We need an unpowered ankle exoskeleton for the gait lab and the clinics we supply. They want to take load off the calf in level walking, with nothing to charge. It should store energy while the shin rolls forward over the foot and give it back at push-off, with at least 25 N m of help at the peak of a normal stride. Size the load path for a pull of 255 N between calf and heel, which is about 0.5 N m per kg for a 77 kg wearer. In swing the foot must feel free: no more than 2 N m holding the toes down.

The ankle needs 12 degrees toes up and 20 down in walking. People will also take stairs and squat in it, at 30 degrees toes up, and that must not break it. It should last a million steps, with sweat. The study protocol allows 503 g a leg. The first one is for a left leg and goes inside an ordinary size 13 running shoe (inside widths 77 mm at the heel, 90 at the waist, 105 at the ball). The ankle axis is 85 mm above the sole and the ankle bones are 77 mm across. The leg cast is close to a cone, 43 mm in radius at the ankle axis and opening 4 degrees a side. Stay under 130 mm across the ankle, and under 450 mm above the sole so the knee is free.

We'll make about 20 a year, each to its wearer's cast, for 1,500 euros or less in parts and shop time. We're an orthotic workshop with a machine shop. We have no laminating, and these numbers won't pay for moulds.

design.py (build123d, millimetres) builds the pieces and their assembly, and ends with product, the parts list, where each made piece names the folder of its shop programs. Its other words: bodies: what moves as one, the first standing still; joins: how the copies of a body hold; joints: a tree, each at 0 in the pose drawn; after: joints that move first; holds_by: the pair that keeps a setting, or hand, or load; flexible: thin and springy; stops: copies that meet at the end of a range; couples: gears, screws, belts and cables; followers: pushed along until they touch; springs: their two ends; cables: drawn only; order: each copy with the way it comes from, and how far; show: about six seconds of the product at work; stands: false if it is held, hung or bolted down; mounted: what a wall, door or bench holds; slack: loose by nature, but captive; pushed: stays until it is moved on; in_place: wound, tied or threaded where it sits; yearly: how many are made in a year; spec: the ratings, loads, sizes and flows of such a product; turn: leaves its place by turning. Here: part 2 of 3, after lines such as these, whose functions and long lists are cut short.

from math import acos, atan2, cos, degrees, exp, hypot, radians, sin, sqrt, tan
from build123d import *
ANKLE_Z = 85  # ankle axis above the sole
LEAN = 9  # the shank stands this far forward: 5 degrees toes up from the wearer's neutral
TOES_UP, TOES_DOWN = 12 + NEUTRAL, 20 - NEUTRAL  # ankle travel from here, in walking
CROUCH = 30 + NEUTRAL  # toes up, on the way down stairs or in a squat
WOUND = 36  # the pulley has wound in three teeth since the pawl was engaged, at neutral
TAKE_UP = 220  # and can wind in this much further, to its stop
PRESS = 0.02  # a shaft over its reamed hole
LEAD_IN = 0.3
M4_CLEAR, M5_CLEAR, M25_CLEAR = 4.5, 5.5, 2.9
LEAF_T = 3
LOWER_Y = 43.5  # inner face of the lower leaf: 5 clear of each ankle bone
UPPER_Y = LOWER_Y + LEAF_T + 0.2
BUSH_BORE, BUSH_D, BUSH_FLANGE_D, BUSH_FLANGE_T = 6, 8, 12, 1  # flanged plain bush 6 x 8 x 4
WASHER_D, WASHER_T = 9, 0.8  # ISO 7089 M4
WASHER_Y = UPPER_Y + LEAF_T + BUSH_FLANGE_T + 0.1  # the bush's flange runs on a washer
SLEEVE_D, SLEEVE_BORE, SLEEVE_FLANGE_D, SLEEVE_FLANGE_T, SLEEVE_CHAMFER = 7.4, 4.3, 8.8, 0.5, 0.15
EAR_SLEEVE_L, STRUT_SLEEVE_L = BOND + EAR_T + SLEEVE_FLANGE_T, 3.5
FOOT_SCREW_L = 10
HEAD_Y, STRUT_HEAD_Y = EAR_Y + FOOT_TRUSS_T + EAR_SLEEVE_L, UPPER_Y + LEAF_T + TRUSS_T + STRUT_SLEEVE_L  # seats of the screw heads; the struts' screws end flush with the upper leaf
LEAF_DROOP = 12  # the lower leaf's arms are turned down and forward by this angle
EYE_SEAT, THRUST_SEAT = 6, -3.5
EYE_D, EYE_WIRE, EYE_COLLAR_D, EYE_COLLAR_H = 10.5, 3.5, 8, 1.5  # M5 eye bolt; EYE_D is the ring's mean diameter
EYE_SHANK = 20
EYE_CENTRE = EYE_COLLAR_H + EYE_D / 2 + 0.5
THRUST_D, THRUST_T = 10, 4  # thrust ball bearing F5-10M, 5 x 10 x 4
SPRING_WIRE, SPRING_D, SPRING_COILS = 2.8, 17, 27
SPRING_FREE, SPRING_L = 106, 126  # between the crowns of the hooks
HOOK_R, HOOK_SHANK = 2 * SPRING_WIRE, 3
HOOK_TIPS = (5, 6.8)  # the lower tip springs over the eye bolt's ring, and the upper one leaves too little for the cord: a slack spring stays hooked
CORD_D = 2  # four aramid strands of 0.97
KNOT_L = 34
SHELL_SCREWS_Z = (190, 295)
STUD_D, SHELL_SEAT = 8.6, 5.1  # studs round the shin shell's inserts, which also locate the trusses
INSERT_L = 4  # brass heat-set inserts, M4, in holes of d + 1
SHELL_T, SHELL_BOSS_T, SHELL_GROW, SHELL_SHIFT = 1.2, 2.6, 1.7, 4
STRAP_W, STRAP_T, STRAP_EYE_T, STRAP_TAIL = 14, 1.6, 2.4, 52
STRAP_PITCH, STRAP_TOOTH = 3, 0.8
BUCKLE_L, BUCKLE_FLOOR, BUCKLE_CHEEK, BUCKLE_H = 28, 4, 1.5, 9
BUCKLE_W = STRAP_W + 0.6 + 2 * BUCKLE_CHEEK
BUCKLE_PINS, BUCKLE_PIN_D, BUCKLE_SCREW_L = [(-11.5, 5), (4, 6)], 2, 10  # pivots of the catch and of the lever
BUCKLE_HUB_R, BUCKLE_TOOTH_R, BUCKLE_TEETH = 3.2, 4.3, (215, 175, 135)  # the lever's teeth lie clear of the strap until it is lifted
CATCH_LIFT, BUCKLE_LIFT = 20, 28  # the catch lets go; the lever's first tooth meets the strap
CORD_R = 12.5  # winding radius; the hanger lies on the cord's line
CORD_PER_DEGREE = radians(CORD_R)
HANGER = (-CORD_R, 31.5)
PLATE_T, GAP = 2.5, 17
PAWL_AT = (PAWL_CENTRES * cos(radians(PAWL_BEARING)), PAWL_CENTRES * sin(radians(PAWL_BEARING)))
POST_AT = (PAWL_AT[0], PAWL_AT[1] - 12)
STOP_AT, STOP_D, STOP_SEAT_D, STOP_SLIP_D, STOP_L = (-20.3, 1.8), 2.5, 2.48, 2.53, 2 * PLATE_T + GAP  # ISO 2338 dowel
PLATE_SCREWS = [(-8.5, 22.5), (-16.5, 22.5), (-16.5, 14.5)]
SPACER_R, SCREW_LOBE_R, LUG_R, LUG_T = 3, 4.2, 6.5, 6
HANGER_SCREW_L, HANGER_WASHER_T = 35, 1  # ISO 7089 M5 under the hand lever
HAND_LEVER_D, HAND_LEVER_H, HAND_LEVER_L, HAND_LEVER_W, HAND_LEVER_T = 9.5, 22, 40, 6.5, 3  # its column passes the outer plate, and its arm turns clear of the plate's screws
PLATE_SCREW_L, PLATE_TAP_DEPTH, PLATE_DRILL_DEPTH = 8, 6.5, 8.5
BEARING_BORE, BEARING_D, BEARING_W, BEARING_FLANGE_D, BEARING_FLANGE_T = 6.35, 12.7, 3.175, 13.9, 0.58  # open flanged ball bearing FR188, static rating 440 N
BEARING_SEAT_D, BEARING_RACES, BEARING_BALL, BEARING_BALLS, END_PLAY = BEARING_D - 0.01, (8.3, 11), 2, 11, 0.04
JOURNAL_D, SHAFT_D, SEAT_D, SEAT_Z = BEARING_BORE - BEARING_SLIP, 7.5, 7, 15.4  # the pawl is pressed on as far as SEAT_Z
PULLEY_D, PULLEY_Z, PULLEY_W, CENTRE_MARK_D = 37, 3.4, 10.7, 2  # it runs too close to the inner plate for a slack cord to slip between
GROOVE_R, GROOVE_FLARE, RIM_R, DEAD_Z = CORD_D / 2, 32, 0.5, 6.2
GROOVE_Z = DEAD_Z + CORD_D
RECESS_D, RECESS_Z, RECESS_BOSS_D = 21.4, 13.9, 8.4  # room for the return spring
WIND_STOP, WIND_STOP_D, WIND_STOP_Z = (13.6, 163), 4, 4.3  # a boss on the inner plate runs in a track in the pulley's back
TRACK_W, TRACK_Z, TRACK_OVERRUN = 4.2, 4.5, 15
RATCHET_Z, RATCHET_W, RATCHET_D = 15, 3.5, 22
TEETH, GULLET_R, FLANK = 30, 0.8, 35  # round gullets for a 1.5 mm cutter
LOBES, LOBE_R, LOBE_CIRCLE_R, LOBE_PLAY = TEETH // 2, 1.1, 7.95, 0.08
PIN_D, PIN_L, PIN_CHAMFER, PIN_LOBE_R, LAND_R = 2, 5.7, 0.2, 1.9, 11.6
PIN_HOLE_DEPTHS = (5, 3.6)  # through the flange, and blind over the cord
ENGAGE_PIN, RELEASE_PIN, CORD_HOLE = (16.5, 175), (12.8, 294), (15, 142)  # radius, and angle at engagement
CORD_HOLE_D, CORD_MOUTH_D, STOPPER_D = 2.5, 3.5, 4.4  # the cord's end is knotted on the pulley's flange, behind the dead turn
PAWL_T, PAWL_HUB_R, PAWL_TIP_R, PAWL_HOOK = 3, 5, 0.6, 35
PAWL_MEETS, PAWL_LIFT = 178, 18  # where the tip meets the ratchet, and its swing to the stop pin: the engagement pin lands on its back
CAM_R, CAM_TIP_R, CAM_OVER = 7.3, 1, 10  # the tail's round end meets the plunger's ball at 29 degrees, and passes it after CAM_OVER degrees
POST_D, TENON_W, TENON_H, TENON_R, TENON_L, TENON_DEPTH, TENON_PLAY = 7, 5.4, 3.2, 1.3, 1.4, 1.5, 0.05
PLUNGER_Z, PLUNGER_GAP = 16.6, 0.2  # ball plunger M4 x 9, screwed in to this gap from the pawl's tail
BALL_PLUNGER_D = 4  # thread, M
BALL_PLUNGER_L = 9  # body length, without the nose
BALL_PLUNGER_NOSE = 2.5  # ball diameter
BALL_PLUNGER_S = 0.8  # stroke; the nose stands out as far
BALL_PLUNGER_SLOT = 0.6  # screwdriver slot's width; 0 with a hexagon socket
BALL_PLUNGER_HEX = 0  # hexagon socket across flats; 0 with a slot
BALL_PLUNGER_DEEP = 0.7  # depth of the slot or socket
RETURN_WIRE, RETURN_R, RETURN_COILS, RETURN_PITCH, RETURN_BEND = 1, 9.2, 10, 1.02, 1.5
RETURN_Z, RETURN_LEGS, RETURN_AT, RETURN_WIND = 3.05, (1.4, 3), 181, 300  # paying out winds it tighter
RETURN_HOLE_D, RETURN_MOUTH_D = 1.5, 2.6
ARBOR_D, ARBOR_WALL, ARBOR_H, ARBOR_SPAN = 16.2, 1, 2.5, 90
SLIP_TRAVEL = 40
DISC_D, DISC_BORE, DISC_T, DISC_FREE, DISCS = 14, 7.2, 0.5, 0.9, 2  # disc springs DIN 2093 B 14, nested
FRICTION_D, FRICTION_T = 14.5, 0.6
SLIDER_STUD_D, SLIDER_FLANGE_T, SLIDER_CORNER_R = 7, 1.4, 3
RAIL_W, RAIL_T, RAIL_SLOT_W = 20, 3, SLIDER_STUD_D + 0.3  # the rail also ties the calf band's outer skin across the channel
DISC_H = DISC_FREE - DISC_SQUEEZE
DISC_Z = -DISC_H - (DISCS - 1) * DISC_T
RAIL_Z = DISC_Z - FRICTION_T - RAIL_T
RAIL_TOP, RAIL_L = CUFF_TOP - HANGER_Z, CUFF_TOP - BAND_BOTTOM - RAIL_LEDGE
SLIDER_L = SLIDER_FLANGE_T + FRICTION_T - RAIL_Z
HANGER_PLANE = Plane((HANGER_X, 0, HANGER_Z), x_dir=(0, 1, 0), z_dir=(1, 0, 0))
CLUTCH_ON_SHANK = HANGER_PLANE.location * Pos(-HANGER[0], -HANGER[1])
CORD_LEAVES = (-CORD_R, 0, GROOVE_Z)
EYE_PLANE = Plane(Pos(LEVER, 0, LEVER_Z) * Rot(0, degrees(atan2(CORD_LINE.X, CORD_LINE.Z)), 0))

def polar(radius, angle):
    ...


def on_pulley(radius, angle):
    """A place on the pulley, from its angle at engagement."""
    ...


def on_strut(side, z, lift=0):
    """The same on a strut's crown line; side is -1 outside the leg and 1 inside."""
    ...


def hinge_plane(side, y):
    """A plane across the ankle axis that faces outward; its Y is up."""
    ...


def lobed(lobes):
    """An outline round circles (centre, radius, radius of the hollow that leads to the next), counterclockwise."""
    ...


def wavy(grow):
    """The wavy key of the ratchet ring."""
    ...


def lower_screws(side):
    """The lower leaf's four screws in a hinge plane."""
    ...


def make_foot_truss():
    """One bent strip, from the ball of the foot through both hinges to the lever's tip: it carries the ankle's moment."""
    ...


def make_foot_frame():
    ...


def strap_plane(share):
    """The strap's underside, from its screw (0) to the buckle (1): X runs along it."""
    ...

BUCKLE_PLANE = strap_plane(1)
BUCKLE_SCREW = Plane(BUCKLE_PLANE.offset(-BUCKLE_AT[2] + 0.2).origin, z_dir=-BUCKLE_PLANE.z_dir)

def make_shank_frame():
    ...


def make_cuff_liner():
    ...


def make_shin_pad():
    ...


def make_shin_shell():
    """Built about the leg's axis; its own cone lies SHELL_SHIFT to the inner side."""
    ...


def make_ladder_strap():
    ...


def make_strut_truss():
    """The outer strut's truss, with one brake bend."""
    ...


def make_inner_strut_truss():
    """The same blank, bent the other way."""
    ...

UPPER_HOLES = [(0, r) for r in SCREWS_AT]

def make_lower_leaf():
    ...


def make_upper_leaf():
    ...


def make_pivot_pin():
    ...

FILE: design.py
def sleeve(length):
    """The screw's head bears on z = 0, and the truss on the far end."""
    bore, body, flange = SLEEVE_BORE / 2, SLEEVE_D / 2, SLEEVE_FLANGE_D / 2
    with BuildPart() as turned:
        with BuildSketch(Plane.XZ):
            Polygon((bore, 0), (bore, -length), (body - SLEEVE_CHAMFER, -length), (body, SLEEVE_CHAMFER - length), (body, -SLEEVE_FLANGE_T), (flange, -SLEEVE_FLANGE_T), (flange, 0), align=None)
        revolve(axis=Axis.Z)
    return turned.part


def make_ear_sleeve():
    return sleeve(EAR_SLEEVE_L)


def make_strut_sleeve():
    return sleeve(STRUT_SLEEVE_L)


# ---------------------------------------------------------------- Clutch
STOP_LOBE, PAWL_LOBE, POST_LOBE, MAIN_LOBE = (STOP_AT, 4), (PAWL_AT, 8.8), (POST_AT, 5.5), ((0, 0), 9)
LOWER_LOBES = [(*STOP_LOBE, 10), (*PAWL_LOBE, 4), (*POST_LOBE, 12), (*MAIN_LOBE, 8)]
LUG_LOBES = [(PLATE_SCREWS[0], SPACER_R + 0.5, 12), (HANGER, LUG_R, 12), (PLATE_SCREWS[1], SPACER_R + 0.5, 12)]
RETURN_START = polar(RETURN_R, RETURN_AT)
RETURN_HOLES = [RETURN_START + polar(RETURN_BEND, RETURN_AT - 90), polar(RETURN_R - 2 * RETURN_BEND, RETURN_AT) + polar(RETURN_BEND, RETURN_AT + 90)]  # in the inner plate, in the pulley
TIMING_PINS = [on_pulley(*ENGAGE_PIN), on_pulley(*RELEASE_PIN)]
SHAFT_ENDS = (PLATE_T + BEARING_FLANGE_T - BEARING_W, PLATE_T + GAP - BEARING_FLANGE_T + BEARING_W)
SHAFT_SHOULDERS = (PLATE_T + BEARING_FLANGE_T + END_PLAY, PLATE_T + GAP - BEARING_FLANGE_T - END_PLAY)


def inner_plate_outline():
    return lobed([*LUG_LOBES, (PLATE_SCREWS[2], SPACER_R + 1.2, 8), *LOWER_LOBES])


def lug_outline():
    """The hanger's thick lug, which runs round the spacer's foot."""
    return lobed([*LUG_LOBES, (PLATE_SCREWS[2], SPACER_R + 0.2, 12)])


def outer_plate_outline():
    first, second, third = PLATE_SCREWS
    return lobed([(first, SCREW_LOBE_R, 1.6), (second, SCREW_LOBE_R, 1.6), (third, SCREW_LOBE_R, 6), *LOWER_LOBES])


def spacer_outline():
    return lobed([(at, SPACER_R, blend) for at, blend in zip(PLATE_SCREWS, (10, 10, 12))])


def tenon_outline(grow=0):
    with BuildSketch() as outline:
        RectangleRounded(TENON_W + 2 * grow, TENON_H + 2 * grow, TENON_R + grow)
    return outline.sketch


def arbor_outline(side):
    """The arbor under an end coil of the return spring; side is 1 on the inner plate and -1 in the pulley."""
    with BuildSketch() as outline:
        with BuildLine(mode=Mode.PRIVATE):
            middle = CenterArc((0, 0), (ARBOR_D - ARBOR_WALL) / 2, RETURN_AT + side * 90 - ARBOR_SPAN / 2, ARBOR_SPAN)
        SlotArc(middle, ARBOR_WALL)
    return outline.sketch


def make_inner_plate():
    outline, lug, spacer, mortise, arbor = inner_plate_outline(), lug_outline(), spacer_outline(), tenon_outline(TENON_PLAY), arbor_outline(1)
    with BuildPart() as plate:
        extrude(outline, amount=PLATE_T)
        extrude(lug, amount=LUG_T)
        extrude(spacer, amount=PLATE_T + GAP)
        extrude(arbor, amount=PLATE_T + ARBOR_H, dir=(0, 0, 1))
        with Locations(polar(*WIND_STOP)):
            Cylinder(WIND_STOP_D / 2, WIND_STOP_Z, align=(Align.CENTER, Align.CENTER, Align.MIN))
        extrude(Pos(*POST_AT, PLATE_T) * mortise, amount=-TENON_DEPTH, mode=Mode.SUBTRACT)
        with Locations((0, 0, PLATE_T)):
            with Locations((0, 0), PAWL_AT):
                CounterSinkHole(BEARING_SEAT_D / 2, BEARING_SEAT_D / 2 + LEAD_IN, PLATE_T, 90)
            with Locations(STOP_AT):
                CounterSinkHole(STOP_SEAT_D / 2, STOP_SEAT_D / 2 + LEAD_IN, PLATE_T, 90)
            with Locations(RETURN_HOLES[0]):
                CounterSinkHole(RETURN_HOLE_D / 2, RETURN_MOUTH_D / 2, PLATE_T, 90)
        with Locations((*HANGER, LUG_T)):
            Hole(M5_CLEAR / 2, LUG_T)
        with Locations(*[(*at, PLATE_T + GAP) for at in PLATE_SCREWS]):
            Hole(1.25, PLATE_TAP_DEPTH)  # M2.5
            Hole(1.025, PLATE_DRILL_DEPTH)
    return plate.part


def make_outer_plate():
    outline, mortise = outer_plate_outline(), tenon_outline(TENON_PLAY)
    with BuildPart() as plate:
        extrude(outline, amount=PLATE_T)
        extrude(Pos(POST_AT) * mortise, amount=TENON_DEPTH, mode=Mode.SUBTRACT)
        with Locations(*[Plane(at, z_dir=(0, 0, -1)) for at in ((0, 0), PAWL_AT)]):
            CounterSinkHole(BEARING_SEAT_D / 2, BEARING_SEAT_D / 2 + LEAD_IN, PLATE_T, 90)
        with Locations(Plane(STOP_AT, z_dir=(0, 0, -1))):
            CounterSinkHole(STOP_SLIP_D / 2, STOP_SLIP_D / 2 + LEAD_IN, PLATE_T, 90)
        with Locations(*PLATE_SCREWS):
            Hole(M25_CLEAR / 2)
    return plate.part


def land_outline():
    """The raised land that carries the timing pins."""
    engage, release = TIMING_PINS
    return lobed([((0, 0), LAND_R, 60), (engage, PIN_LOBE_R, 60), ((0, 0), LAND_R, 60), (release, PIN_LOBE_R, 60)])


def track_outline():
    """The track of the wind-in stop; its far end meets the boss when the pulley has turned by TAKE_UP."""
    radius, angle = WIND_STOP
    start, end = angle - WOUND - TRACK_OVERRUN, angle + TAKE_UP - degrees((TRACK_W - WIND_STOP_D) / 2 / radius)
    with BuildSketch() as outline:
        with BuildLine(mode=Mode.PRIVATE):
            middle = CenterArc((0, 0), radius, start, end - start)
        SlotArc(middle, TRACK_W)
    return outline.sketch


def make_pulley():
    """Turned in one with its two journals."""
    land, hub, track, arbor = land_outline(), wavy(0), track_outline(), arbor_outline(-1)
    rim, front, top, journal = PULLEY_D / 2, PULLEY_Z + PULLEY_W, RATCHET_Z + RATCHET_W, JOURNAL_D / 2
    (start, end), (low, high) = SHAFT_ENDS, SHAFT_SHOULDERS
    with BuildPart() as pulley:
        with BuildSketch(Plane.XZ) as section:
            with BuildLine():
                Polyline((SHAFT_D / 2, PULLEY_Z), (SHAFT_D / 2, low), (journal, low), (journal, start + LEAD_IN), (journal - LEAD_IN, start), (0, start), (0, end),
                         (journal - LEAD_IN, end), (journal, end - LEAD_IN), (journal, high), (SHAFT_D / 2, high), (SHAFT_D / 2, front), (rim, front))
                dead, working = CenterArc((CORD_R, DEAD_Z), GROOVE_R, 180, 90), CenterArc((CORD_R, GROOVE_Z), GROOVE_R, 90 + GROOVE_FLARE, 90 - GROOVE_FLARE)
                Polyline((SHAFT_D / 2, PULLEY_Z), (rim, PULLEY_Z), (rim, DEAD_Z - GROOVE_R), dead @ 1)
                Line(dead @ 0, working @ 1)
                flank = PolarLine(working @ 0, rim - (working @ 0).X, GROOVE_FLARE, length_mode=LengthMode.HORIZONTAL)
                Line(flank @ 1, (rim, front))
            make_face()
            fillet(section.vertices().filter_by(lambda v: v.X > rim - 0.1 and PULLEY_Z + 0.1 < v.Y < front - 0.1), RIM_R)
        revolve(axis=Axis.Z)
        extrude(Pos(0, 0, front) * land, amount=RATCHET_Z - front)
        extrude(Pos(0, 0, RATCHET_Z) * hub, amount=RATCHET_W)
        with BuildSketch(Plane.XY.offset(PULLEY_Z)):
            Circle(RECESS_D / 2)
            Circle(RECESS_BOSS_D / 2, mode=Mode.SUBTRACT)
        extrude(amount=RECESS_Z - PULLEY_Z, mode=Mode.SUBTRACT)
        extrude(Pos(0, 0, RECESS_Z) * arbor, amount=ARBOR_H, dir=(0, 0, -1))
        extrude(Pos(0, 0, PULLEY_Z) * track, amount=TRACK_Z - PULLEY_Z, dir=(0, 0, 1), mode=Mode.SUBTRACT)
        for at, depth in zip(TIMING_PINS, PIN_HOLE_DEPTHS):
            with Locations(at + Vector(0, 0, RATCHET_Z - depth)):
                Cylinder(PIN_D / 2, depth, align=(Align.CENTER, Align.CENTER, Align.MIN), mode=Mode.SUBTRACT)
        with Locations(on_pulley(*CORD_HOLE) + Vector(0, 0, front)):
            CounterSinkHole(CORD_HOLE_D / 2, CORD_MOUTH_D / 2, front - GROOVE_Z, 90)
        with Locations(Plane(RETURN_HOLES[1] + Vector(0, 0, RECESS_Z), z_dir=(0, 0, -1))):
            Cylinder(RETURN_HOLE_D / 2, top - RECESS_Z, align=(Align.CENTER, Align.CENTER, Align.MAX), mode=Mode.SUBTRACT)
            Cone(0, RETURN_MOUTH_D / 2, RETURN_MOUTH_D / 2, align=(Align.CENTER, Align.CENTER, Align.MAX), mode=Mode.SUBTRACT)
        with Locations((0, 0, end)):
            Cone(0, CENTRE_MARK_D / 2, CENTRE_MARK_D / 2, align=(Align.CENTER, Align.CENTER, Align.MAX), mode=Mode.SUBTRACT)
    return pulley.part


def ratchet_outline():
    with BuildSketch() as outline:
        Circle(RATCHET_D / 2)
        with PolarLocations(RATCHET_D / 2, TEETH, PAWL_MEETS):
            with Locations(polar(1, 90 - FLANK)):
                SlotCenterToCenter(2, 2 * GULLET_R, rotation=90 - FLANK, mode=Mode.SUBTRACT)
    return outline.sketch


def make_ratchet():
    outline, bore = ratchet_outline(), wavy(LOBE_PLAY)
    with BuildPart() as ratchet:
        extrude(outline, amount=RATCHET_W)
        extrude(bore, amount=RATCHET_W, mode=Mode.SUBTRACT)
    return ratchet.part


def pawl_outline():
    """The pawl about its shaft, with its tip seated in a gullet."""
    gullet = polar(RATCHET_D / 2, PAWL_MEETS) - Vector(PAWL_AT)
    tip = gullet + gullet.normalized() * (GULLET_R - PAWL_TIP_R - 0.01)
    cam = polar(CAM_R - CAM_TIP_R, 270 - CAM_OVER)
    spread = degrees(acos((PAWL_HUB_R - CAM_TIP_R) / cam.length))
    flanks = [270 - CAM_OVER - spread, 270 - CAM_OVER + spread]

    def to_hub(start, normal, way):  # where an arc that leaves the tip runs into the hub: round it (-1) or hollow (1)
        radius = (start.length**2 - PAWL_HUB_R**2) / (2 * (way * PAWL_HUB_R - start.dot(normal)))
        return (start + normal * radius).normalized() * way * PAWL_HUB_R

    top, under = tip + polar(PAWL_TIP_R, 90), tip + polar(PAWL_TIP_R, PAWL_HOOK - 90)
    with BuildSketch() as outline:
        with BuildLine():
            ThreePointArc(under, tip + polar(PAWL_TIP_R, 0), top)
            back = TangentArc(top, to_hub(top, polar(1, -90), -1), tangent=(-1, 0))
            throat = TangentArc(under, to_hub(under, polar(1, PAWL_HOOK - 90), 1), tangent=polar(1, PAWL_HOOK + 180))
            TangentArc(back @ 1, polar(PAWL_HUB_R, flanks[0]), tangent=back % 1)
            TangentArc(throat @ 1, polar(PAWL_HUB_R, flanks[1]), tangent=throat % 1)
            for flank in flanks:
                Line(polar(PAWL_HUB_R, flank), cam + polar(CAM_TIP_R, flank))
            ThreePointArc(*[cam + polar(CAM_TIP_R, a) for a in (flanks[0], 270 - CAM_OVER, flanks[1])])
        make_face()
    return outline.sketch


def make_pawl():
    outline = pawl_outline()
    with BuildPart() as pawl:
        extrude(outline, amount=PAWL_T, dir=(0, 0, 1))
        Hole(SEAT_D / 2)
    return pawl.part


def make_clutch_shaft():
    """The pawl's shaft; it passes close by the pulley's rim, and keeps a slack cord in the groove."""
    (start, end), (low, high) = SHAFT_ENDS, SHAFT_SHOULDERS
    journal, body, seat = JOURNAL_D / 2, SHAFT_D / 2, (SEAT_D + PRESS) / 2
    with BuildPart() as shaft:
        with BuildSketch(Plane.XZ):
            Polygon((0, start), (journal - LEAD_IN, start), (journal, start + LEAD_IN), (journal, low), (body, low), (body, SEAT_Z), (seat, SEAT_Z),
                    (seat, high - LEAD_IN), (seat - 0.1, high), (journal, high), (journal, end - LEAD_IN), (journal - LEAD_IN, end), (0, end), align=None)
        revolve(axis=Axis.Z)
    return shaft.part


def make_timing_pin():
    with BuildPart() as pin:
        Cylinder((PIN_D + PRESS) / 2, PIN_L, align=(Align.CENTER, Align.CENTER, Align.MIN))
        chamfer(pin.edges().filter_by(GeomType.CIRCLE).sort_by(Axis.Z)[0], PIN_CHAMFER)
    return pin.part


def make_detent_post():
    tenon = tenon_outline()
    with BuildPart() as post:
        Cylinder(POST_D / 2, GAP, align=(Align.CENTER, Align.CENTER, Align.MIN))
        extrude(Pos(0, 0, -TENON_L) * tenon, amount=GAP + 2 * TENON_L)
        ends = post.edges().group_by(Axis.Z)
        chamfer(ends[0] + ends[-1], LEAD_IN)
        with Locations(Plane((0, 0, PLUNGER_Z - PLATE_T), z_dir=(0, 1, 0))):
            Hole(BALL_PLUNGER_D / 2)  # M4
    return post.part


def return_path():
    """The return spring's wire, from the leg in the inner plate to the leg in the pulley."""
    rise, up = RETURN_COILS * RETURN_PITCH, Vector(0, 0, 1)
    with BuildLine():
        turn = Helix(RETURN_PITCH, RETURN_PITCH, RETURN_R).rotate(Axis.Z, RETURN_AT)
        coils = [Pos(0, 0, RETURN_Z + k * RETURN_PITCH) * turn for k in range(RETURN_COILS)]
        lower = TangentArc(coils[0] @ 0, RETURN_HOLES[0] + up * (RETURN_Z - RETURN_BEND), tangent=-(turn % 0))
        inward = TangentArc(coils[-1] @ 1, RETURN_HOLES[1] + polar(RETURN_BEND, RETURN_AT) + up * (RETURN_Z + rise), tangent=polar(1, RETURN_AT + 90))
        upper = TangentArc(inward @ 1, RETURN_HOLES[1] + up * (RETURN_Z + rise + RETURN_BEND), tangent=inward % 1)
        legs = [Line(bend @ 1, bend @ 1 + up * length) for bend, length in ((lower, -RETURN_LEGS[0]), (upper, RETURN_LEGS[1]))]
    return [legs[0], lower, *coils, inward, upper, legs[1]]


def make_return_spring():
    path, rise, half = return_path(), RETURN_COILS * RETURN_PITCH, RETURN_WIRE / 2 + 0.02
    with BuildPart() as spring:
        with BuildSketch(Plane.XY.offset(RETURN_Z - half)):
            Circle(RETURN_R + half)
            Circle(RETURN_R - half, mode=Mode.SUBTRACT)
        extrude(amount=rise + 2 * half)
        for run in path[:2] + path[-3:]:
            with BuildSketch(Plane(run @ 0, z_dir=run % 0)):
                Circle(RETURN_WIRE / 2)
            sweep(path=run, is_frenet=True)
    return spring.part


# ---------------------------------------------------------------- Overload slide
def rail_outline():
    """The slot's ends stop the slider's stud."""
    with BuildSketch() as outline:
        with Locations((0, RAIL_TOP)):
            RectangleRounded(RAIL_W, RAIL_L, 1, align=(Align.CENTER, Align.MAX))
        with Locations((0, -SLIP_TRAVEL / 2)):
            SlotOverall(SLIP_TRAVEL + SLIDER_STUD_D, RAIL_SLOT_W, rotation=90, mode=Mode.SUBTRACT)
    return outline.sketch


def make_hanger_rail():
    outline = rail_outline()
    with BuildPart() as rail:
        extrude(outline, amount=RAIL_T)
    return rail.part


def slider_outline():
    with BuildSketch() as outline:
        RectangleRounded(FRICTION_D, FRICTION_D, SLIDER_CORNER_R)
    return outline.sketch


def make_hanger_slider():
    """A tapped stud on a square flange, which the channel keeps from turning."""
    flange = slider_outline()
    with BuildPart() as slider:
        extrude(flange, amount=SLIDER_FLANGE_T)
        Cylinder(SLIDER_STUD_D / 2, SLIDER_L, align=(Align.CENTER, Align.CENTER, Align.MIN))
        Hole(2.5)  # M5
    return slider.part

def make_friction_washer():
    return make_ring(DISC_BORE, FRICTION_D, FRICTION_T)


def make_hand_lever():
    """Bonded to the hanger screw, under its head; the arm hangs down over the outer plate."""
    with BuildPart() as lever:
        Cylinder(HAND_LEVER_D / 2, HAND_LEVER_H, align=(Align.CENTER, Align.CENTER, Align.MIN))
        with BuildSketch(Plane.XY.offset(HAND_LEVER_H - HAND_LEVER_T)):
            SlotCenterPoint((0, -HAND_LEVER_L / 2), (0, -HAND_LEVER_L), HAND_LEVER_W)
        extrude(amount=HAND_LEVER_T)
        Hole(M5_CLEAR / 2)
    return lever.part


# ---------------------------------------------------------------- Spring line
HOOK_L, HOOK_TURN = 2 * HOOK_R + HOOK_SHANK, degrees(1)  # from the crown to the first coil; the wire takes this angle to rise out of the coil


def make_main_spring():
    """A right-hand coil with a reduced hook at each end; z = 0 lies on the outside of the lower hook."""
    r, turns = (SPRING_D - SPRING_WIRE) / 2, SPRING_COILS - HOOK_TURN / 180
    pitch, up = (SPRING_L - 2 * HOOK_L) / turns, Vector(0, 0, 1)
    rising = [polar(HOOK_R, 180 + HOOK_TURN * (1 - cos(radians(a)))) + up * (HOOK_L - HOOK_R + HOOK_R * sin(radians(a))) for a in range(0, 90, 15)]
    coned = [polar(HOOK_R + (r - HOOK_R) * sin(radians(a / 4)) ** 2, 180 + HOOK_TURN + a) + up * (HOOK_L + pitch * a / 360) for a in range(0, 361, 20)]
    with BuildLine(mode=Mode.PRIVATE):
        coil = Helix(pitch, pitch * (turns - 2), r, center=up * (HOOK_L + pitch)).rotate(Axis.Z, 180 + HOOK_TURN)
    ends = []
    for tip in HOOK_TIPS:
        with BuildLine() as end:
            hook = ThreePointArc((HOOK_R, 0, HOOK_R), (0, 0, 0), (-HOOK_R, 0, HOOK_R))
            Line(hook @ 0, hook @ 0 + up * tip)
            Line(hook @ 1, rising[0])
            Spline(*rising, *coned, tangents=[up, coil % 0])
        ends.append(end.line)
    lower, upper = ends[0], ends[1].rotate(Axis((0, 0, SPRING_L / 2), (1, 0, 0)), 180)
    path = Pos(0, 0, SPRING_WIRE / 2) * Wire([*lower.edges(), *coil.edges(), *upper.edges()])
    with BuildPart() as spring:
        with BuildSketch(Plane(path @ 0, z_dir=path % 0)):
            Circle(SPRING_WIRE / 2)
        sweep(path=path)
    return spring.part


def make_cord_knot():
    """The cord's end: round the spring's hook, hitched back on itself, with a short tail."""
    r, bight = CORD_D / 2, (SPRING_WIRE + CORD_D) / 2
    with BuildPart() as knot:
        with BuildLine() as eye:
            left, right = polar(bight, 175), polar(bight, 5)
            Line(left + polar(15, 85), left)
            ThreePointArc(left, (0, -bight), right)
            Line(right, right + polar(15, 95))
        path = Plane.YZ * Wire(eye.line.edges())
        with BuildSketch(Plane(path @ 0, z_dir=path % 0)):
            Circle(r)
        sweep(path=path)
        with Locations((0, 0, 14)):
            Cone(2.3, r, KNOT_L - 14, align=(Align.CENTER, Align.CENTER, Align.MIN))
        with Locations(*[(0, 0, z) for z in (15.5, 19, 22.5)]):
            Sphere(2.6)
        with Locations(Pos(0, 0, 24) * Rot(0, -22, 0)):
            Cylinder(r - 0.1, 22, align=(Align.CENTER, Align.CENTER, Align.MIN))
    return knot.part


def make_cord_stopper():
    """The cord's other end: through the pulley's flange, with an overhand knot on top."""
    r = CORD_D / 2
    with BuildPart() as stopper:
        with Locations((0, 0, r)):
            Torus(STOPPER_D / 2 - r, r)
            Cylinder(r, 2 * CORD_D)
        with Locations((0, 0, CORD_D + r / 2)):
            Sphere(1.6 * r)
    return stopper.part


# ---------------------------------------------------------------- Bought parts
def make_button_screw(d=4, length=8):
    """ISO 7380 M4."""
    with BuildPart() as screw:
        with BuildSketch(Plane.XZ):
            with BuildLine():
                Polyline((0.39 * d, 0.55 * d), (0, 0.55 * d), (0, -length), (0.4 * d, -length), (d / 2, 0.12 * d - length), (d / 2, 0), (0.95 * d, 0), (0.95 * d, 0.08 * d))
                RadiusArc((0.95 * d, 0.08 * d), (0.39 * d, 0.55 * d), -1.05 * d)
            make_face()
        revolve(axis=Axis.Z)
        with BuildSketch(Plane.XY.offset(0.55 * d)):
            RegularPolygon(0.3125 * d, 6, major_radius=False)
        extrude(amount=-0.33 * d, mode=Mode.SUBTRACT)
    return screw.part


def make_plate_screw():
    """ISO 4762 M2.5."""
    with BuildPart() as screw:
        Cylinder(2.25, 2.5, align=(Align.CENTER, Align.CENTER, Align.MIN))
        chamfer(screw.edges().sort_by(Axis.Z)[-1], 0.2)
        Cylinder(1.25, PLATE_SCREW_L, align=(Align.CENTER, Align.CENTER, Align.MAX))
        with BuildSketch(Plane.XY.offset(2.5)):
            RegularPolygon(1, 6, major_radius=False)
        extrude(amount=-1.3, mode=Mode.SUBTRACT)
    return screw.part


def make_hanger_screw():
    """ISO 7045 M5."""
    with BuildPart() as screw:
        Cylinder(4.75, 3.7, align=(Align.CENTER, Align.CENTER, Align.MIN))
        fillet(screw.edges().sort_by(Axis.Z)[-1], 2)
        Cylinder(2.5, HANGER_SCREW_L, align=(Align.CENTER, Align.CENTER, Align.MAX))
        with Locations((0, 0, 3.7)):
            Box(4.9, 1, 4.4, mode=Mode.SUBTRACT)
            Box(1, 4.9, 4.4, mode=Mode.SUBTRACT)
    return screw.part


def make_buckle_screw():
    """ISO 10642 M4."""
    with BuildPart() as screw:
        Cone(2, 4.48, 2.48, align=(Align.CENTER, Align.CENTER, Align.MAX))
        Cylinder(2, BUCKLE_SCREW_L, align=(Align.CENTER, Align.CENTER, Align.MAX))
        with BuildSketch():
            RegularPolygon(1.25, 6, major_radius=False)
        extrude(amount=-1.7, mode=Mode.SUBTRACT)
    return screw.part


def make_ring(bore, outside, height):
    """A plain washer; with a negative height, a heat-set insert."""
    with BuildPart() as ring:
        with BuildSketch():
            Circle(outside / 2)
            Circle(bore / 2, mode=Mode.SUBTRACT)
        extrude(amount=height)
    return ring.part


def make_disc_spring():
    """DIN 2093 B 14, as squeezed; its outer edge stands on z = 0."""
    with BuildPart() as disc:
        with BuildSketch(Plane.XZ):
            Polygon((DISC_D / 2, 0), (DISC_D / 2, DISC_T), (DISC_BORE / 2, DISC_H), (DISC_BORE / 2, DISC_H - DISC_T), align=None)
        revolve(axis=Axis.Z)
    return disc.part


def make_lock_nut():
    """ISO 7040 M5."""
    with BuildPart() as nut:
        with BuildSketch():
            RegularPolygon(4, 6, major_radius=False)
        extrude(amount=4.7)
        with Locations((0, 0, 4.7)):
            Cone(3.75, 3.2, 1.5, align=(Align.CENTER, Align.CENTER, Align.MIN))
        Hole(2.5)
    return nut.part


def make_stop_pin():
    with BuildPart() as pin:
        Cylinder(STOP_D / 2, STOP_L, align=(Align.CENTER, Align.CENTER, Align.MIN))
        chamfer(pin.edges().filter_by(GeomType.CIRCLE), 0.25)
    return pin.part


def make_pivot_bush():
    with BuildPart() as bush:
        Cylinder(BUSH_D / 2, LEAF_T, align=(Align.CENTER, Align.CENTER, Align.MAX))
        chamfer(bush.edges().sort_by(Axis.Z)[0], LEAD_IN)
        Cylinder(BUSH_FLANGE_D / 2, BUSH_FLANGE_T, align=(Align.CENTER, Align.CENTER, Align.MIN))
        Hole(BUSH_BORE / 2)
    return bush.part


def make_eye_bolt():
    with BuildPart() as bolt:
        Cylinder(2.5, EYE_SHANK, align=(Align.CENTER, Align.CENTER, Align.MAX))
        chamfer(bolt.edges().sort_by(Axis.Z)[0], 0.5)
        Cone(EYE_COLLAR_D / 2, EYE_COLLAR_D / 2 - 1, EYE_COLLAR_H + 1, align=(Align.CENTER, Align.CENTER, Align.MIN))
        with Locations(Pos(0, 0, EYE_CENTRE) * Rot(0, 90, 0)):
            Torus(EYE_D / 2, EYE_WIRE / 2)
    return bolt.part


def make_thrust_bearing():
    """Two washers with the caged balls between them."""
    with BuildPart() as bearing:
        Cylinder(THRUST_D / 2, THRUST_T, align=(Align.CENTER, Align.CENTER, Align.MAX))
        with BuildSketch(Plane.XY.offset(-THRUST_T / 2)):
            Circle(THRUST_D / 2)
            Circle(THRUST_D / 2 - 0.5, mode=Mode.SUBTRACT)
        extrude(amount=0.7, both=True, mode=Mode.SUBTRACT)
        Hole(2.55)
    return bearing.part


def make_bearing_outer():
    """The outer ring with the balls. The flange's seat lies on z = 0, the ring below it."""
    with BuildPart() as ring:
        Cylinder(BEARING_D / 2, BEARING_W - BEARING_FLANGE_T, align=(Align.CENTER, Align.CENTER, Align.MAX))
        chamfer(ring.edges().sort_by(Axis.Z)[0], 0.15)
        Cylinder(BEARING_FLANGE_D / 2, BEARING_FLANGE_T, align=(Align.CENTER, Align.CENTER, Align.MIN))
        Hole(BEARING_RACES[1] / 2)
        with Locations((0, 0, BEARING_FLANGE_T - BEARING_W / 2)):
            with PolarLocations(sum(BEARING_RACES) / 4, BEARING_BALLS):
                Sphere(BEARING_BALL / 2, rotation=(0, 90, 0))
    return ring.part


def make_bearing_inner():
    with BuildPart() as ring:
        with Locations((0, 0, BEARING_FLANGE_T - BEARING_W / 2)):
            Cylinder(BEARING_RACES[0] / 2, BEARING_W)
            Torus(sum(BEARING_RACES) / 4, BEARING_BALL / 2 + 0.02, mode=Mode.SUBTRACT)
        Hole(BEARING_BORE / 2)
    return ring.part


def make_ball_plunger_body():
    r = BALL_PLUNGER_NOSE / 2
    lip = 0.12 * r
    mouth = sqrt(r * r - max(0, r - BALL_PLUNGER_S - lip) ** 2) + 0.02
    with BuildPart() as body:
        with Locations((0, 0, -BALL_PLUNGER_L / 2)):
            Cylinder(BALL_PLUNGER_D / 2, BALL_PLUNGER_L)
        chamfer(body.edges().filter_by(GeomType.CIRCLE), 0.08 * BALL_PLUNGER_D)
        with Locations((0, 0, -lip / 2)):
            Cylinder(mouth, lip, mode=Mode.SUBTRACT)  # rolled in, keeps the ball
        with Locations((0, 0, -lip - 0.3 * BALL_PLUNGER_L)):
            Cylinder(r + 0.05, 0.6 * BALL_PLUNGER_L, mode=Mode.SUBTRACT)  # room for the spring
        if BALL_PLUNGER_SLOT:
            with Locations((0, 0, BALL_PLUNGER_DEEP / 2 - BALL_PLUNGER_L)):
                Box(2 * BALL_PLUNGER_D, BALL_PLUNGER_SLOT, BALL_PLUNGER_DEEP, mode=Mode.SUBTRACT)
        else:
            with BuildSketch(Plane.XY.offset(-BALL_PLUNGER_L)):
                RegularPolygon(BALL_PLUNGER_HEX / 2, 6, major_radius=False)
            extrude(amount=BALL_PLUNGER_DEEP, mode=Mode.SUBTRACT)
    return body.part


def make_ball_plunger_ball():
    with BuildPart() as ball:
        with Locations((0, 0, BALL_PLUNGER_S - BALL_PLUNGER_NOSE / 2)):
            Sphere(BALL_PLUNGER_NOSE / 2)
    return ball.part


def make_buckle_base():
    """The floor and two cheeks; the strap runs along X on z = 0."""
    inside = BUCKLE_W - 2 * BUCKLE_CHEEK
    with BuildPart() as base:
        with BuildSketch(Plane.XZ):
            Polygon((-BUCKLE_L / 2, -BUCKLE_FLOOR), (BUCKLE_L / 2, -BUCKLE_FLOOR), (BUCKLE_L / 2, 0), (BUCKLE_PINS[1][0] + 3, BUCKLE_H), (-BUCKLE_L / 2, BUCKLE_H - 1.5), align=None)
            fillet(vertices().filter_by(lambda v: v.Y > 1), 2.5)
        extrude(amount=BUCKLE_W / 2, both=True)
        Box(2 * BUCKLE_L, inside, 2 * BUCKLE_H, align=(Align.CENTER, Align.CENTER, Align.MIN), mode=Mode.SUBTRACT)
        with Locations(*[Pos(x, 0, z) * Rot(90, 0, 0) for x, z in BUCKLE_PINS]):
            Hole(BUCKLE_PIN_D / 2)
        Hole(2, BUCKLE_FLOOR)  # M4
    return base.part


def make_buckle_catch():
    """Its own spring and the strap's pull hold the nose behind a tooth; a thumb on the tab lifts it out."""
    (x, z), nose = BUCKLE_PINS[0], -STRAP_PITCH - 1.1
    with BuildPart() as catch:
        with BuildSketch(Plane.XZ):
            Polygon((nose, STRAP_T), (nose, z - 1.8), (x + 3.5, z + 2.5), (x - 5.5, z + 4), (x - 6.5, z + 2.8), (x - 2, z - 1), (x, z - 2), (x + 4.5, z - 2), align=None)
        extrude(amount=STRAP_W / 2, both=True)
        with Locations(Pos(x, 0, z) * Rot(90, 0, 0)):
            Hole(BUCKLE_PIN_D / 2 + 0.02)
    return catch.part


def make_buckle_lever():
    """As it is lifted, the teeth on its hub draw the strap in."""
    x, z = BUCKLE_PINS[1]
    with BuildPart() as lever:
        with BuildSketch(Plane.XZ):
            with Locations((x, z)):
                Circle(BUCKLE_HUB_R)
                for angle in BUCKLE_TEETH:
                    Polygon(polar(BUCKLE_HUB_R - 0.3, angle - 35), polar(BUCKLE_TOOTH_R, angle - 6), polar(BUCKLE_TOOTH_R, angle), polar(BUCKLE_HUB_R - 0.3, angle - 4), align=None)
            with BuildLine():
                FilletPolyline((x, z + 2), (x + 9, z + 4), (x + 19, z + 2), radius=12)
                offset(amount=1.3)
            make_face()
        extrude(amount=STRAP_W / 2, both=True)
        with BuildSketch(Plane.XY.offset(z)):
            with Locations((x + 8, 0)):
                RectangleRounded(9, STRAP_W - 6, 2)
        extrude(amount=BUCKLE_H, both=True, mode=Mode.SUBTRACT)
        with Locations(Pos(x, 0, z) * Rot(90, 0, 0)):
            Hole(BUCKLE_PIN_D / 2 + 0.02)
    return lever.part


def make_buckle_pin():
    with BuildPart() as pin:
        Cylinder(BUCKLE_PIN_D / 2, STRAP_W + 2 * BUCKLE_CHEEK + 1)
    return pin.part


# ---------------------------------------------------------------- Places
FOOT = Pos(0, 0, ANKLE_Z)
SHANK = FOOT * Rot(0, -LEAN, 0)
SLIDE = SHANK * HANGER_PLANE.location
CLUTCH = SHANK * CLUTCH_ON_SHANK
OUTER = CLUTCH * Pos(0, 0, PLATE_T + GAP)
EYE = FOOT * EYE_PLANE.location
HOOK = EYE * Pos(0, 0, EYE_SEAT + EYE_CENTRE + EYE_D / 2)
SPRING = HOOK * Pos(0, 0, -(EYE_WIRE + SPRING_WIRE) / 2)
KNOT = SPRING * Pos(0, 0, SPRING_L)
STOPPER = CLUTCH * Pos(on_pulley(*CORD_HOLE)) * Pos(0, 0, PULLEY_Z + PULLEY_W)
BUCKLE = SHANK * BUCKLE_PLANE.location
PLUNGER = CLUTCH * Pos(PAWL_AT[0], PAWL_AT[1] - CAM_R - PLUNGER_GAP, PLUNGER_Z) * Rot(-90, 0, 0)
CAM_TIP = polar(CAM_R - CAM_TIP_R, 270 - CAM_OVER)
BALL_Z = CAM_R + PLUNGER_GAP + CAM_TIP.Y - sqrt((BALL_PLUNGER_NOSE / 2 + CAM_TIP_R) ** 2 - CAM_TIP.X**2)  # pressed in by the pawl's tail
BALL_PRESSED = BALL_PLUNGER_S - BALL_PLUNGER_NOSE / 2 - BALL_Z
SIDES = (-1, 1)
BEARINGS = [place * Pos(at) * turn for at in ((0, 0), PAWL_AT) for place, turn in ((CLUTCH * Pos(0, 0, PLATE_T), Rot()), (OUTER, Rot(180, 0, 0)))]
SHELL_SEATS = [SHANK * on_strut(1, z, SHELL_SEAT).location for z in SHELL_SCREWS_Z]
STRAP_SEAT = SHANK * strap_plane(0).location


def hinge(body, side, y):
    return body * hinge_plane(side, y).location


if __name__ == "__main__":
    lower_leaf, upper_leaf, pivot_pin, pivot_bush = make_lower_leaf(), make_upper_leaf(), make_pivot_pin(), make_pivot_bush()
    ear_sleeve, strut_sleeve, foot_screw = make_ear_sleeve(), make_strut_sleeve(), make_button_screw(length=FOOT_SCREW_L)
    screw, washer, insert = make_button_screw(), make_ring(4.3, WASHER_D, WASHER_T), make_ring(4, 5, -INSERT_L)
    timing_pin, bearing_outer, bearing_inner = make_timing_pin(), make_bearing_outer(), make_bearing_inner()
    plate_screw, plate_washer, buckle_pin = make_plate_screw(), make_ring(2.7, 6, 0.5), make_buckle_pin()
    friction_washer, disc_spring = make_friction_washer(), make_disc_spring()
    assembly = Compound(children=[
        FOOT * make_foot_frame(),  # Foot frame-1
        FOOT * make_foot_truss(),  # Foot truss-1
        *[hinge(FOOT, s, LOWER_Y) * Rot(0, 0, -90 - s * (45 - LEAF_DROOP)) * lower_leaf for s in SIDES],  # Lower leaf
        *[hinge(FOOT, s, LOWER_Y) * pivot_pin for s in SIDES],  # Pivot pin
        *[hinge(FOOT, s, WASHER_Y) * washer for s in SIDES],  # Pivot washer
        *[hinge(FOOT, s, HEAD_Y) * Pos(at) * ear_sleeve for s in SIDES for at in [(0, 0), *lower_screws(s)]],  # Ear sleeve
        *[hinge(FOOT, s, HEAD_Y) * foot_screw for s in SIDES],  # Pivot screw
        *[hinge(FOOT, s, HEAD_Y) * Pos(at) * foot_screw for s in SIDES for at in lower_screws(s)],  # Foot screw
        EYE * Pos(0, 0, EYE_SEAT) * make_eye_bolt(),  # Eye bolt-1
        EYE * Pos(0, 0, THRUST_SEAT) * make_thrust_bearing(),  # Thrust bearing-1
        EYE * Pos(0, 0, THRUST_SEAT - THRUST_T) * Rot(180, 0, 0) * make_lock_nut(),  # Eye nut-1
        SPRING * Pos(0, 0, -SPRING_WIRE / 2) * make_main_spring(),  # Main spring-1
        KNOT * make_cord_knot(),  # Cord knot-1
        SHANK * make_shank_frame(),  # Shank frame-1
        hinge(SHANK, -1, UPPER_Y + LEAF_T) * make_strut_truss(),  # Strut truss-1
        hinge(SHANK, 1, UPPER_Y + LEAF_T) * make_inner_strut_truss(),  # Inner strut truss-1
        *[hinge(SHANK, s, STRUT_HEAD_Y) * Pos(at) * strut_sleeve for s in SIDES for at in UPPER_HOLES],  # Strut sleeve
        *[hinge(SHANK, s, UPPER_Y) * upper_leaf for s in SIDES],  # Upper leaf
        *[hinge(SHANK, s, UPPER_Y + LEAF_T) * pivot_bush for s in SIDES],  # Pivot bush
        *[hinge(SHANK, s, STRUT_HEAD_Y) * Pos(at) * screw for s in SIDES for at in UPPER_HOLES],  # Strut screw
        SHANK * make_cuff_liner(),  # Cuff liner-1
        SHANK * make_shin_shell(),  # Shin shell-1
        SHANK * Pos(0, SHELL_SHIFT) * make_shin_pad(),  # Shin pad-1
        *[seat * insert for seat in (*SHELL_SEATS, STRAP_SEAT)],  # Insert
        *[seat * Pos(0, 0, SHELL_BOSS_T) * washer for seat in SHELL_SEATS],  # Shell washer
        *[seat * Pos(0, 0, SHELL_BOSS_T + WASHER_T) * screw for seat in SHELL_SEATS],  # Shell screw
        SHANK * make_ladder_strap(),  # Ladder strap-1
        STRAP_SEAT * Pos(0, 0, STRAP_EYE_T) * screw,  # Strap screw-1
        BUCKLE * make_buckle_base(),  # Buckle base-1
        BUCKLE * make_buckle_catch(),  # Buckle catch-1
        BUCKLE * make_buckle_lever(),  # Buckle lever-1
        *[BUCKLE * Pos(x, 0, z) * Rot(90, 0, 0) * buckle_pin for x, z in BUCKLE_PINS],  # Buckle pin
        SHANK * BUCKLE_SCREW.location * make_buckle_screw(),  # Buckle screw-1
        SLIDE * Pos(0, 0, RAIL_Z) * make_hanger_rail(),  # Hanger rail-1
        SLIDE * Pos(0, 0, -SLIDER_L) * make_hanger_slider(),  # Hanger slider-1
        *[SLIDE * Pos(0, 0, z - FRICTION_T) * friction_washer for z in (RAIL_Z, DISC_Z)],  # Friction washer
        *[SLIDE * Pos(0, 0, DISC_Z + k * DISC_T) * disc_spring for k in range(DISCS)],  # Disc spring
        CLUTCH * Pos(*HANGER, LUG_T) * make_ring(5.3, 10, HANGER_WASHER_T),  # Hanger washer-1
        CLUTCH * Pos(*HANGER, LUG_T + HANGER_WASHER_T) * make_hand_lever(),  # Hand lever-1
        CLUTCH * Pos(*HANGER, LUG_T + HANGER_WASHER_T + HAND_LEVER_H) * make_hanger_screw(),  # Hanger screw-1
        CLUTCH * make_inner_plate(),  # Inner plate-1
        OUTER * make_outer_plate(),  # Outer plate-1
        *[OUTER * Pos(*at, PLATE_T) * plate_washer for at in PLATE_SCREWS],  # Plate washer
        *[OUTER * Pos(*at, PLATE_T + 0.5) * plate_screw for at in PLATE_SCREWS],  # Plate screw
        *[place * bearing_outer for place in BEARINGS],  # Bearing outer ring
        *[place * bearing_inner for place in BEARINGS],  # Bearing inner ring
        CLUTCH * Pos(PAWL_AT) * make_clutch_shaft(),  # Clutch shaft-1
        CLUTCH * make_pulley(),  # Pulley-1
        STOPPER * make_cord_stopper(),  # Cord stopper-1
        CLUTCH * Pos(0, 0, RATCHET_Z) * make_ratchet(),  # Ratchet-1
        *[CLUTCH * Pos(at.X, at.Y, RATCHET_Z + RATCHET_W - PIN_L) * timing_pin for at in TIMING_PINS],  # Timing pin
        CLUTCH * make_return_spring(),  # Return spring-1
        CLUTCH * Pos(*PAWL_AT, SEAT_Z) * make_pawl(),  # Pawl-1
        CLUTCH * Pos(STOP_AT) * make_stop_pin(),  # Stop pin-1
        CLUTCH * Pos(*POST_AT, PLATE_T) * make_detent_post(),  # Detent post-1
        PLUNGER * make_ball_plunger_body(),  # Plunger body-1
        PLUNGER * Pos(0, 0, -BALL_PRESSED) * make_ball_plunger_ball(),  # Plunger ball-1
    ])


def point(place, x=0, y=0, z=0):
    return list((place * Pos(x, y, z)).position)


def way(place, x=0, y=0, z=1):
    return list((place * Pos(x, y, z)).position - place.position)


def stride(ankle, pulley=None):
    """A moment of the step. Unless the pawl holds the pulley, the return spring turns it until the cord is just taut."""
    turned = FOOT * Rot(0, -ankle, 0) * FOOT.inverse()
    leaves = CLUTCH * Pos(CORD_LEAVES)
    if pulley is None:
        travel = ((turned * leaves).position - SPRING.position).length - (leaves.position - SPRING.position).length
        pulley = round((travel + SPRING_L - SPRING_FREE) / CORD_PER_DEGREE)
    knot = (turned * KNOT * Pos(0, 0, -pulley * CORD_PER_DEGREE)).position
    swing = (KNOT.position - HOOK.position).get_signed_angle(knot - HOOK.position, Vector(0, -1, 0))
    return {"ankle": ankle, "pulley": pulley, "swing": round(swing, 1)}


def copies(name, count):
    return [f"{name}-{k + 1}" for k in range(count)]


def made(folder, material, finish, **more):
    return {"folder": folder, "material": material, "finish": finish, **more}


def thread(d, pitch, start, end, male=False):
    return {"male": male, "d": d, "pitch": pitch, "from": list(start), "to": list(end)}


BUCKLE_NAME = "ratchet buckle for a 14 mm ladder strap, with sprung catch and lever, and a steel M4 nut in its base"
BEARING_NAME = "flanged ball bearing FR188, 1/4 x 1/2 x 1/8 inch, open, radial play 0.013 to 0.02"
PLUNGER_NAME = "ball plunger M4 x 9, slot, steel, light spring, 2 to 5 N"
STAINLESS = {"finish": "stainless steel"}
STRUT_TRUSSES = ["Strut truss-1", "Inner strut truss-1"]
CORD_TURN = [(50, DEAD_Z + 0.5), *[(angle, DEAD_Z) for angle in range(110, 340, 55)], (385, GROOVE_Z)]  # the dead turn: degrees from the anchor, and z
CORD = {"d": CORD_D, "finish": "#d9bd78 fabric"}

product = {
    "name": "Unpowered ankle exoskeleton",
    "yearly": 20,
    "pieces": {
        "Foot frame": made("foot_frame", "PA12", "#1b1b1c paint"),
        "Foot truss": made("foot_truss", "aluminium 7075-T6", "#1b1b1c paint"),
        "Shank frame": made("shank_frame", "PA12", "#1b1b1c paint"),
        "Shin shell": made("shin_shell", "PA12", "#1b1b1c paint"),
        "Strut truss": made("strut_truss", "aluminium 7075-T6", "aluminium"),
        "Inner strut truss": made("inner_strut_truss", "aluminium 7075-T6", "aluminium"),
        "Ear sleeve": made("ear_sleeve", "aluminium 7075-T6", "aluminium"),
        "Strut sleeve": made("strut_sleeve", "aluminium 7075-T6", "aluminium"),
        "Cuff liner": made("cuff_liner", "foam", "#f0ede4 foam"),
        "Shin pad": made("shin_pad", "foam", "#f0ede4 foam"),
        "Ladder strap": made("ladder_strap", "PA12", "#242425 plastic", flexible=True),
        "Lower leaf": made("lower_leaf", "aluminium 7075-T6", "aluminium"),
        "Upper leaf": made("upper_leaf", "aluminium 7075-T6", "aluminium"),
        "Pivot pin": made("pivot_pin", "stainless steel 303", "stainless steel"),
        "Inner plate": made("inner_plate", "aluminium 7075-T6", "aluminium"),
        "Outer plate": made("outer_plate", "aluminium 7075-T6", "aluminium"),
        "Pulley": made("pulley", "aluminium 7075-T6", "aluminium"),
        "Ratchet": made("ratchet", "stainless steel 420", "stainless steel"),
        "Pawl": made("pawl", "stainless steel 420", "stainless steel"),
        "Clutch shaft": made("clutch_shaft", "aluminium 7075-T6", "aluminium"),
        "Timing pin": made("timing_pin", "aluminium 7075-T6", "aluminium"),
        "Detent post": made("detent_post", "aluminium 7075-T6", "aluminium"),
        "Hanger rail": made("hanger_rail", "aluminium 7075-T6", "black anodised aluminium"),
        "Hanger slider": made("hanger_slider", "aluminium 7075-T6", "aluminium"),
        "Hand lever": made("hand_lever", "aluminium 7075-T6", "aluminium"),
        "Friction washer": made("friction_washer", "brass C260", "brass"),
        "Return spring": made("return_spring", "spring steel", "zinc steel"),
        "Main spring": made("main_spring", "spring steel", "zinc steel"),
        "Pivot bush": {"bought": "flanged plain bush 6 x 8 x 4, flange 12, plastic", "material": "filled pa6 with solid lubricant", "finish": "dark grey plastic", "grams": 0.22},
        **{name: {"bought": f"ISO7380 M4x{FOOT_SCREW_L}", **STAINLESS} for name in ("Pivot screw", "Foot screw")},
        **{name: {"bought": "ISO7380 M4x8", **STAINLESS} for name in ("Strut screw", "Shell screw", "Strap screw")},
        **{name: {"bought": "ISO7089 M4", **STAINLESS} for name in ("Pivot washer", "Shell washer")},
        "Buckle screw": {"bought": f"ISO10642 M4x{BUCKLE_SCREW_L}", **STAINLESS},
        "Hanger screw": {"bought": f"ISO7045 M5x{HANGER_SCREW_L}", **STAINLESS},
        "Plate screw": {"bought": f"ISO4762 M2.5x{PLATE_SCREW_L}", **STAINLESS},
        "Plate washer": {"bought": "ISO7089 M2.5", **STAINLESS},
        "Hanger washer": {"bought": "ISO7089 M5", **STAINLESS},
        "Insert": {"bought": f"INSERT M4x{INSERT_L}"},
        "Disc spring": {"bought": f"disc spring DIN 2093 B, {DISC_D} x {DISC_BORE} x {DISC_T}, 279 N", "material": "spring steel 51CrV4", "finish": "phosphated, dark grey",
                        "grams": 0.44, "flexible": True},
        "Stop pin": {"bought": f"ISO2338 {STOP_D}x{STOP_L}"},
        "Eye nut": {"bought": "ISO7040 M5", **STAINLESS},
        "Eye bolt": {"bought": "shoulder eye bolt M5 x 20, eye 7 mm, stainless A2", "material": "stainless steel", **STAINLESS, "grams": 6,
                     "threads": [thread(5, 0.8, (0, 0, -EYE_SHANK), (0, 0, 0), male=True)]},
        "Thrust bearing": {"bought": "thrust ball bearing F5-10M, 5 x 10 x 4", "material": "bearing steel", "finish": "steel", "grams": 1.3},
        "Bearing outer ring": {"bought": BEARING_NAME, "material": "bearing steel", "finish": "steel", "grams": 1.2},
        "Bearing inner ring": {"bought": BEARING_NAME, "material": "bearing steel", "finish": "steel", "grams": 0.5},
        "Plunger body": {"bought": PLUNGER_NAME, "material": "mild steel", "finish": "blackened steel", "grams": 0.67,
                         "threads": [thread(BALL_PLUNGER_D, 0.7, (0, 0, -BALL_PLUNGER_L), (0, 0, 0), male=True)]},
        "Plunger ball": {"bought": PLUNGER_NAME, "material": "hardened steel", "finish": "hardened steel", "grams": 0.064},
        "Buckle base": {"bought": BUCKLE_NAME, "material": "PA6-GF30", "finish": "black plastic", "grams": 3, "threads": [thread(4, 0.7, (0, 0, -BUCKLE_FLOOR), (0, 0, 0))]},
        "Buckle catch": {"bought": BUCKLE_NAME, "material": "PA6-GF30", "finish": "black plastic", "grams": 1},
        "Buckle lever": {"bought": BUCKLE_NAME, "material": "aluminium", "finish": "aluminium", "grams": 2.5},
        "Buckle pin": {"bought": BUCKLE_NAME, "material": "stainless steel", **STAINLESS, "grams": 0.4},
        **{name: {"bought": "aramid cord, 4 strands of 0.97 mm", "material": "aramid cord", "finish": CORD["finish"], "grams": grams}
           for name, grams in (("Cord knot", 0.4), ("Cord stopper", 0.1))},
    },
    "bodies": {
        "foot": ["Foot frame-1"],
        "shank": ["Shank frame-1", "Cuff liner-1", "Shin shell-1", "Shin pad-1", "Ladder strap-1", "Strap screw-1", "Buckle base-1", "Buckle screw-1", "Hanger rail-1",
                  *STRUT_TRUSSES, *copies("Strut sleeve", 4), *[copy for name in ("Upper leaf", "Pivot bush", "Shell washer", "Shell screw", "Buckle pin") for copy in copies(name, 2)],
                  *copies("Strut screw", 4), *copies("Insert", 3)],
        "clutch": ["Inner plate-1", "Outer plate-1", "Hanger screw-1", "Hanger washer-1", "Hand lever-1", "Hanger slider-1", "Stop pin-1", "Detent post-1", "Plunger body-1", "Return spring-1",
                   *copies("Friction washer", 2), *copies("Disc spring", DISCS), *copies("Plate washer", 3), *copies("Plate screw", 3), *copies("Bearing outer ring", 4)],
        "pulley": ["Pulley-1", "Ratchet-1", "Cord stopper-1", *copies("Timing pin", 2), "Bearing inner ring-1", "Bearing inner ring-2"],
        "pawl": ["Pawl-1", "Clutch shaft-1", "Bearing inner ring-3", "Bearing inner ring-4"],
        "detent": ["Plunger ball-1"],
        "spring": ["Main spring-1"],
        "knot": ["Cord knot-1"],
        "buckle catch": ["Buckle catch-1"],
        "buckle lever": ["Buckle lever-1"],
    },
    "joins": [
        *[[f"Pivot pin-{k}", f"Lower leaf-{k}", "press"] for k in (1, 2)],
        *[[f"Pivot bush-{k}", f"Upper leaf-{k}", "press"] for k in (1, 2)],
        # The trusses carry most of the frames' bending. They and the sleeves are anodised, and set in toughened epoxy with glass beads that keep its line; the paint is masked there.
        *[[copy, "Foot frame-1", "glue"] for copy in ("Foot truss-1", *copies("Ear sleeve", 10))],
        *[[copy, "Shank frame-1", "glue"] for copy in (*STRUT_TRUSSES, *copies("Strut sleeve", 4), "Hanger rail-1", "Cuff liner-1")],
        ["Shin pad-1", "Shin shell-1", "glue"],
        # The knurled inserts are melted in
        *[[copy, "Shank frame-1", "press"] for copy in ("Insert-1", "Insert-2")],
        ["Insert-3", "Shin shell-1", "press"],
        *[[f"Bearing outer ring-{k}", "Inner plate-1" if k % 2 else "Outer plate-1", "press"] for k in (1, 2, 3, 4)],
        *[[copy, "Pulley-1", "press"] for copy in copies("Timing pin", 2)],
        ["Ratchet-1", "Pulley-1", "glue"],  # the lobes carry the torque; retaining compound keeps the ring on
        ["Clutch shaft-1", "Pawl-1", "press"],
        ["Stop pin-1", "Inner plate-1", "press"],
        ["Hand lever-1", "Hanger screw-1", "glue"],
    ],
    "joints": [
        # The hinges have no stops: the wearer's ankle moves the shank and ends its travel. In a crouch the overload slide gives way.
        {"name": "ankle", "type": "hinge", "on": "foot", "moves": "shank", "at": point(FOOT), "axis": [0, -1, 0], "range": [-TOES_DOWN, CROUCH],
         "after": {"slip": SLIP_TRAVEL}, "holds_by": "load"},
        # To reset the slide, the hand lever is eased by half a turn, the clutch pushed up to its stop and the lever drawn tight: timing and slip force are then as before.
        {"name": "slip", "type": "slide", "on": "shank", "moves": "clutch", "at": point(SLIDE, z=RAIL_Z + RAIL_T / 2), "axis": way(SLIDE, 0, -1, 0), "range": [0, SLIP_TRAVEL],
         "holds_by": ["Friction washer-2", "Hanger rail-1"]},
        {"name": "pulley", "type": "hinge", "on": "clutch", "moves": "pulley", "at": point(CLUTCH, z=GROOVE_Z), "axis": way(CLUTCH), "range": [-TAKE_UP, WOUND],
         "after": {"ankle": -TOES_DOWN}, "holds_by": "load"},
        {"name": "pawl", "type": "hinge", "on": "clutch", "moves": "pawl", "at": point(CLUTCH, *PAWL_AT, PLUNGER_Z), "axis": way(CLUTCH), "range": [0, PAWL_LIFT],
         "holds_by": ["Plunger ball-1", "Pawl-1"]},
        {"name": "detent", "type": "slide", "on": "clutch", "moves": "detent", "at": point(PLUNGER), "axis": way(PLUNGER, z=-1), "range": [-BALL_PRESSED, BALL_PLUNGER_S - BALL_PRESSED]},
        {"name": "swing", "type": "hinge", "on": "foot", "moves": "spring", "at": point(HOOK), "axis": [0, -1, 0], "slack": True},  # the spring's hook in the eye bolt
        {"name": "cord", "type": "slide", "on": "clutch", "moves": "knot", "at": point(KNOT), "axis": way(KNOT, z=-1),
         "range": [-TAKE_UP * CORD_PER_DEGREE, WOUND * CORD_PER_DEGREE], "slack": True},
        *[{"name": name, "type": "hinge", "on": "shank", "moves": name, "at": point(BUCKLE, x, 0, z), "axis": way(BUCKLE, 0, -1, 0), "range": [0, lift], "holds_by": "hand"}
          for name, (x, z), lift in zip(("buckle catch", "buckle lever"), BUCKLE_PINS, (CATCH_LIFT, BUCKLE_LIFT))],
    ],
    "stops": [{"joint": "pawl", "at": PAWL_LIFT, "between": ["Pawl-1", "Stop pin-1"]}, {"joint": "pawl", "at": 0, "between": ["Pawl-1", "Ratchet-1"]},
              {"joint": "pulley", "at": -TAKE_UP, "between": ["Pulley-1", "Inner plate-1"]},
              *[{"joint": "slip", "at": at, "between": ["Hanger slider-1", "Hanger rail-1"]} for at in (0, SLIP_TRAVEL)]],
    "couples": [{"follows": "cord", "drive": "pulley", "ratio": CORD_PER_DEGREE, "cable": True}],
    "followers": [{"joint": "detent", "between": ["Plunger ball-1", "Pawl-1"], "toward": -1},
                  {"joint": "pawl", "between": ["Pawl-1", "Ratchet-1", "Timing pin-1", "Timing pin-2"], "pushed": True}],

    "springs": [{"copy": "Main spring-1", "from": ["foot", point(SPRING, z=-SPRING_WIRE / 2)], "to": ["knot", point(KNOT, z=SPRING_WIRE / 2)]},
                {"copy": "Return spring-1", "from": ["clutch", point(CLUTCH, RETURN_HOLES[0].X, RETURN_HOLES[0].Y, RETURN_Z - RETURN_BEND - RETURN_LEGS[0])],
                 "to": ["pulley", point(CLUTCH, RETURN_HOLES[1].X, RETURN_HOLES[1].Y, RETURN_Z + RETURN_COILS * RETURN_PITCH + RETURN_BEND + RETURN_LEGS[1])]}],
    # There is no supply, motor, board or sensor: the only cable is the cord.
    "cables": [{**CORD, "through": [
        ["pulley", point(STOPPER, z=-CORD_D / 2), way(STOPPER, z=-1)],
        *[["pulley", point(CLUTCH * Pos(on_pulley(CORD_R, CORD_HOLE[1] + angle)), z=z), way(CLUTCH, *on_pulley(1, CORD_HOLE[1] + angle + 90))] for angle, z in CORD_TURN],
        ["clutch", point(CLUTCH, *CORD_LEAVES), way(KNOT, z=-1)],
        ["knot", point(KNOT, z=KNOT_L), way(KNOT, z=-1)]]}],
    # Every screw and the ball plunger go in with medium thread locker, the hinge screws at 1.5 N m; the return spring and the pawl's tail, back and tip get a film of grease.
    # Only the hanger screw has a nylon patch instead, so that it can be eased and drawn tight again, at 2.5 N m.
    # The slide's parts are first bedded in and matched on the spring's test fixture: lapping the stud's end raises the slip force, lapping a washer lowers it.
    "order": [
        {"put": ["Foot frame-1"]},
        {"put": ["Foot truss-1"], "from": [0, 0, 1], "travel": 100},
        *[{"put": [copy], "from": [0, SIDES[k // 5], 0], "travel": 10} for k, copy in enumerate(copies("Ear sleeve", 10))],
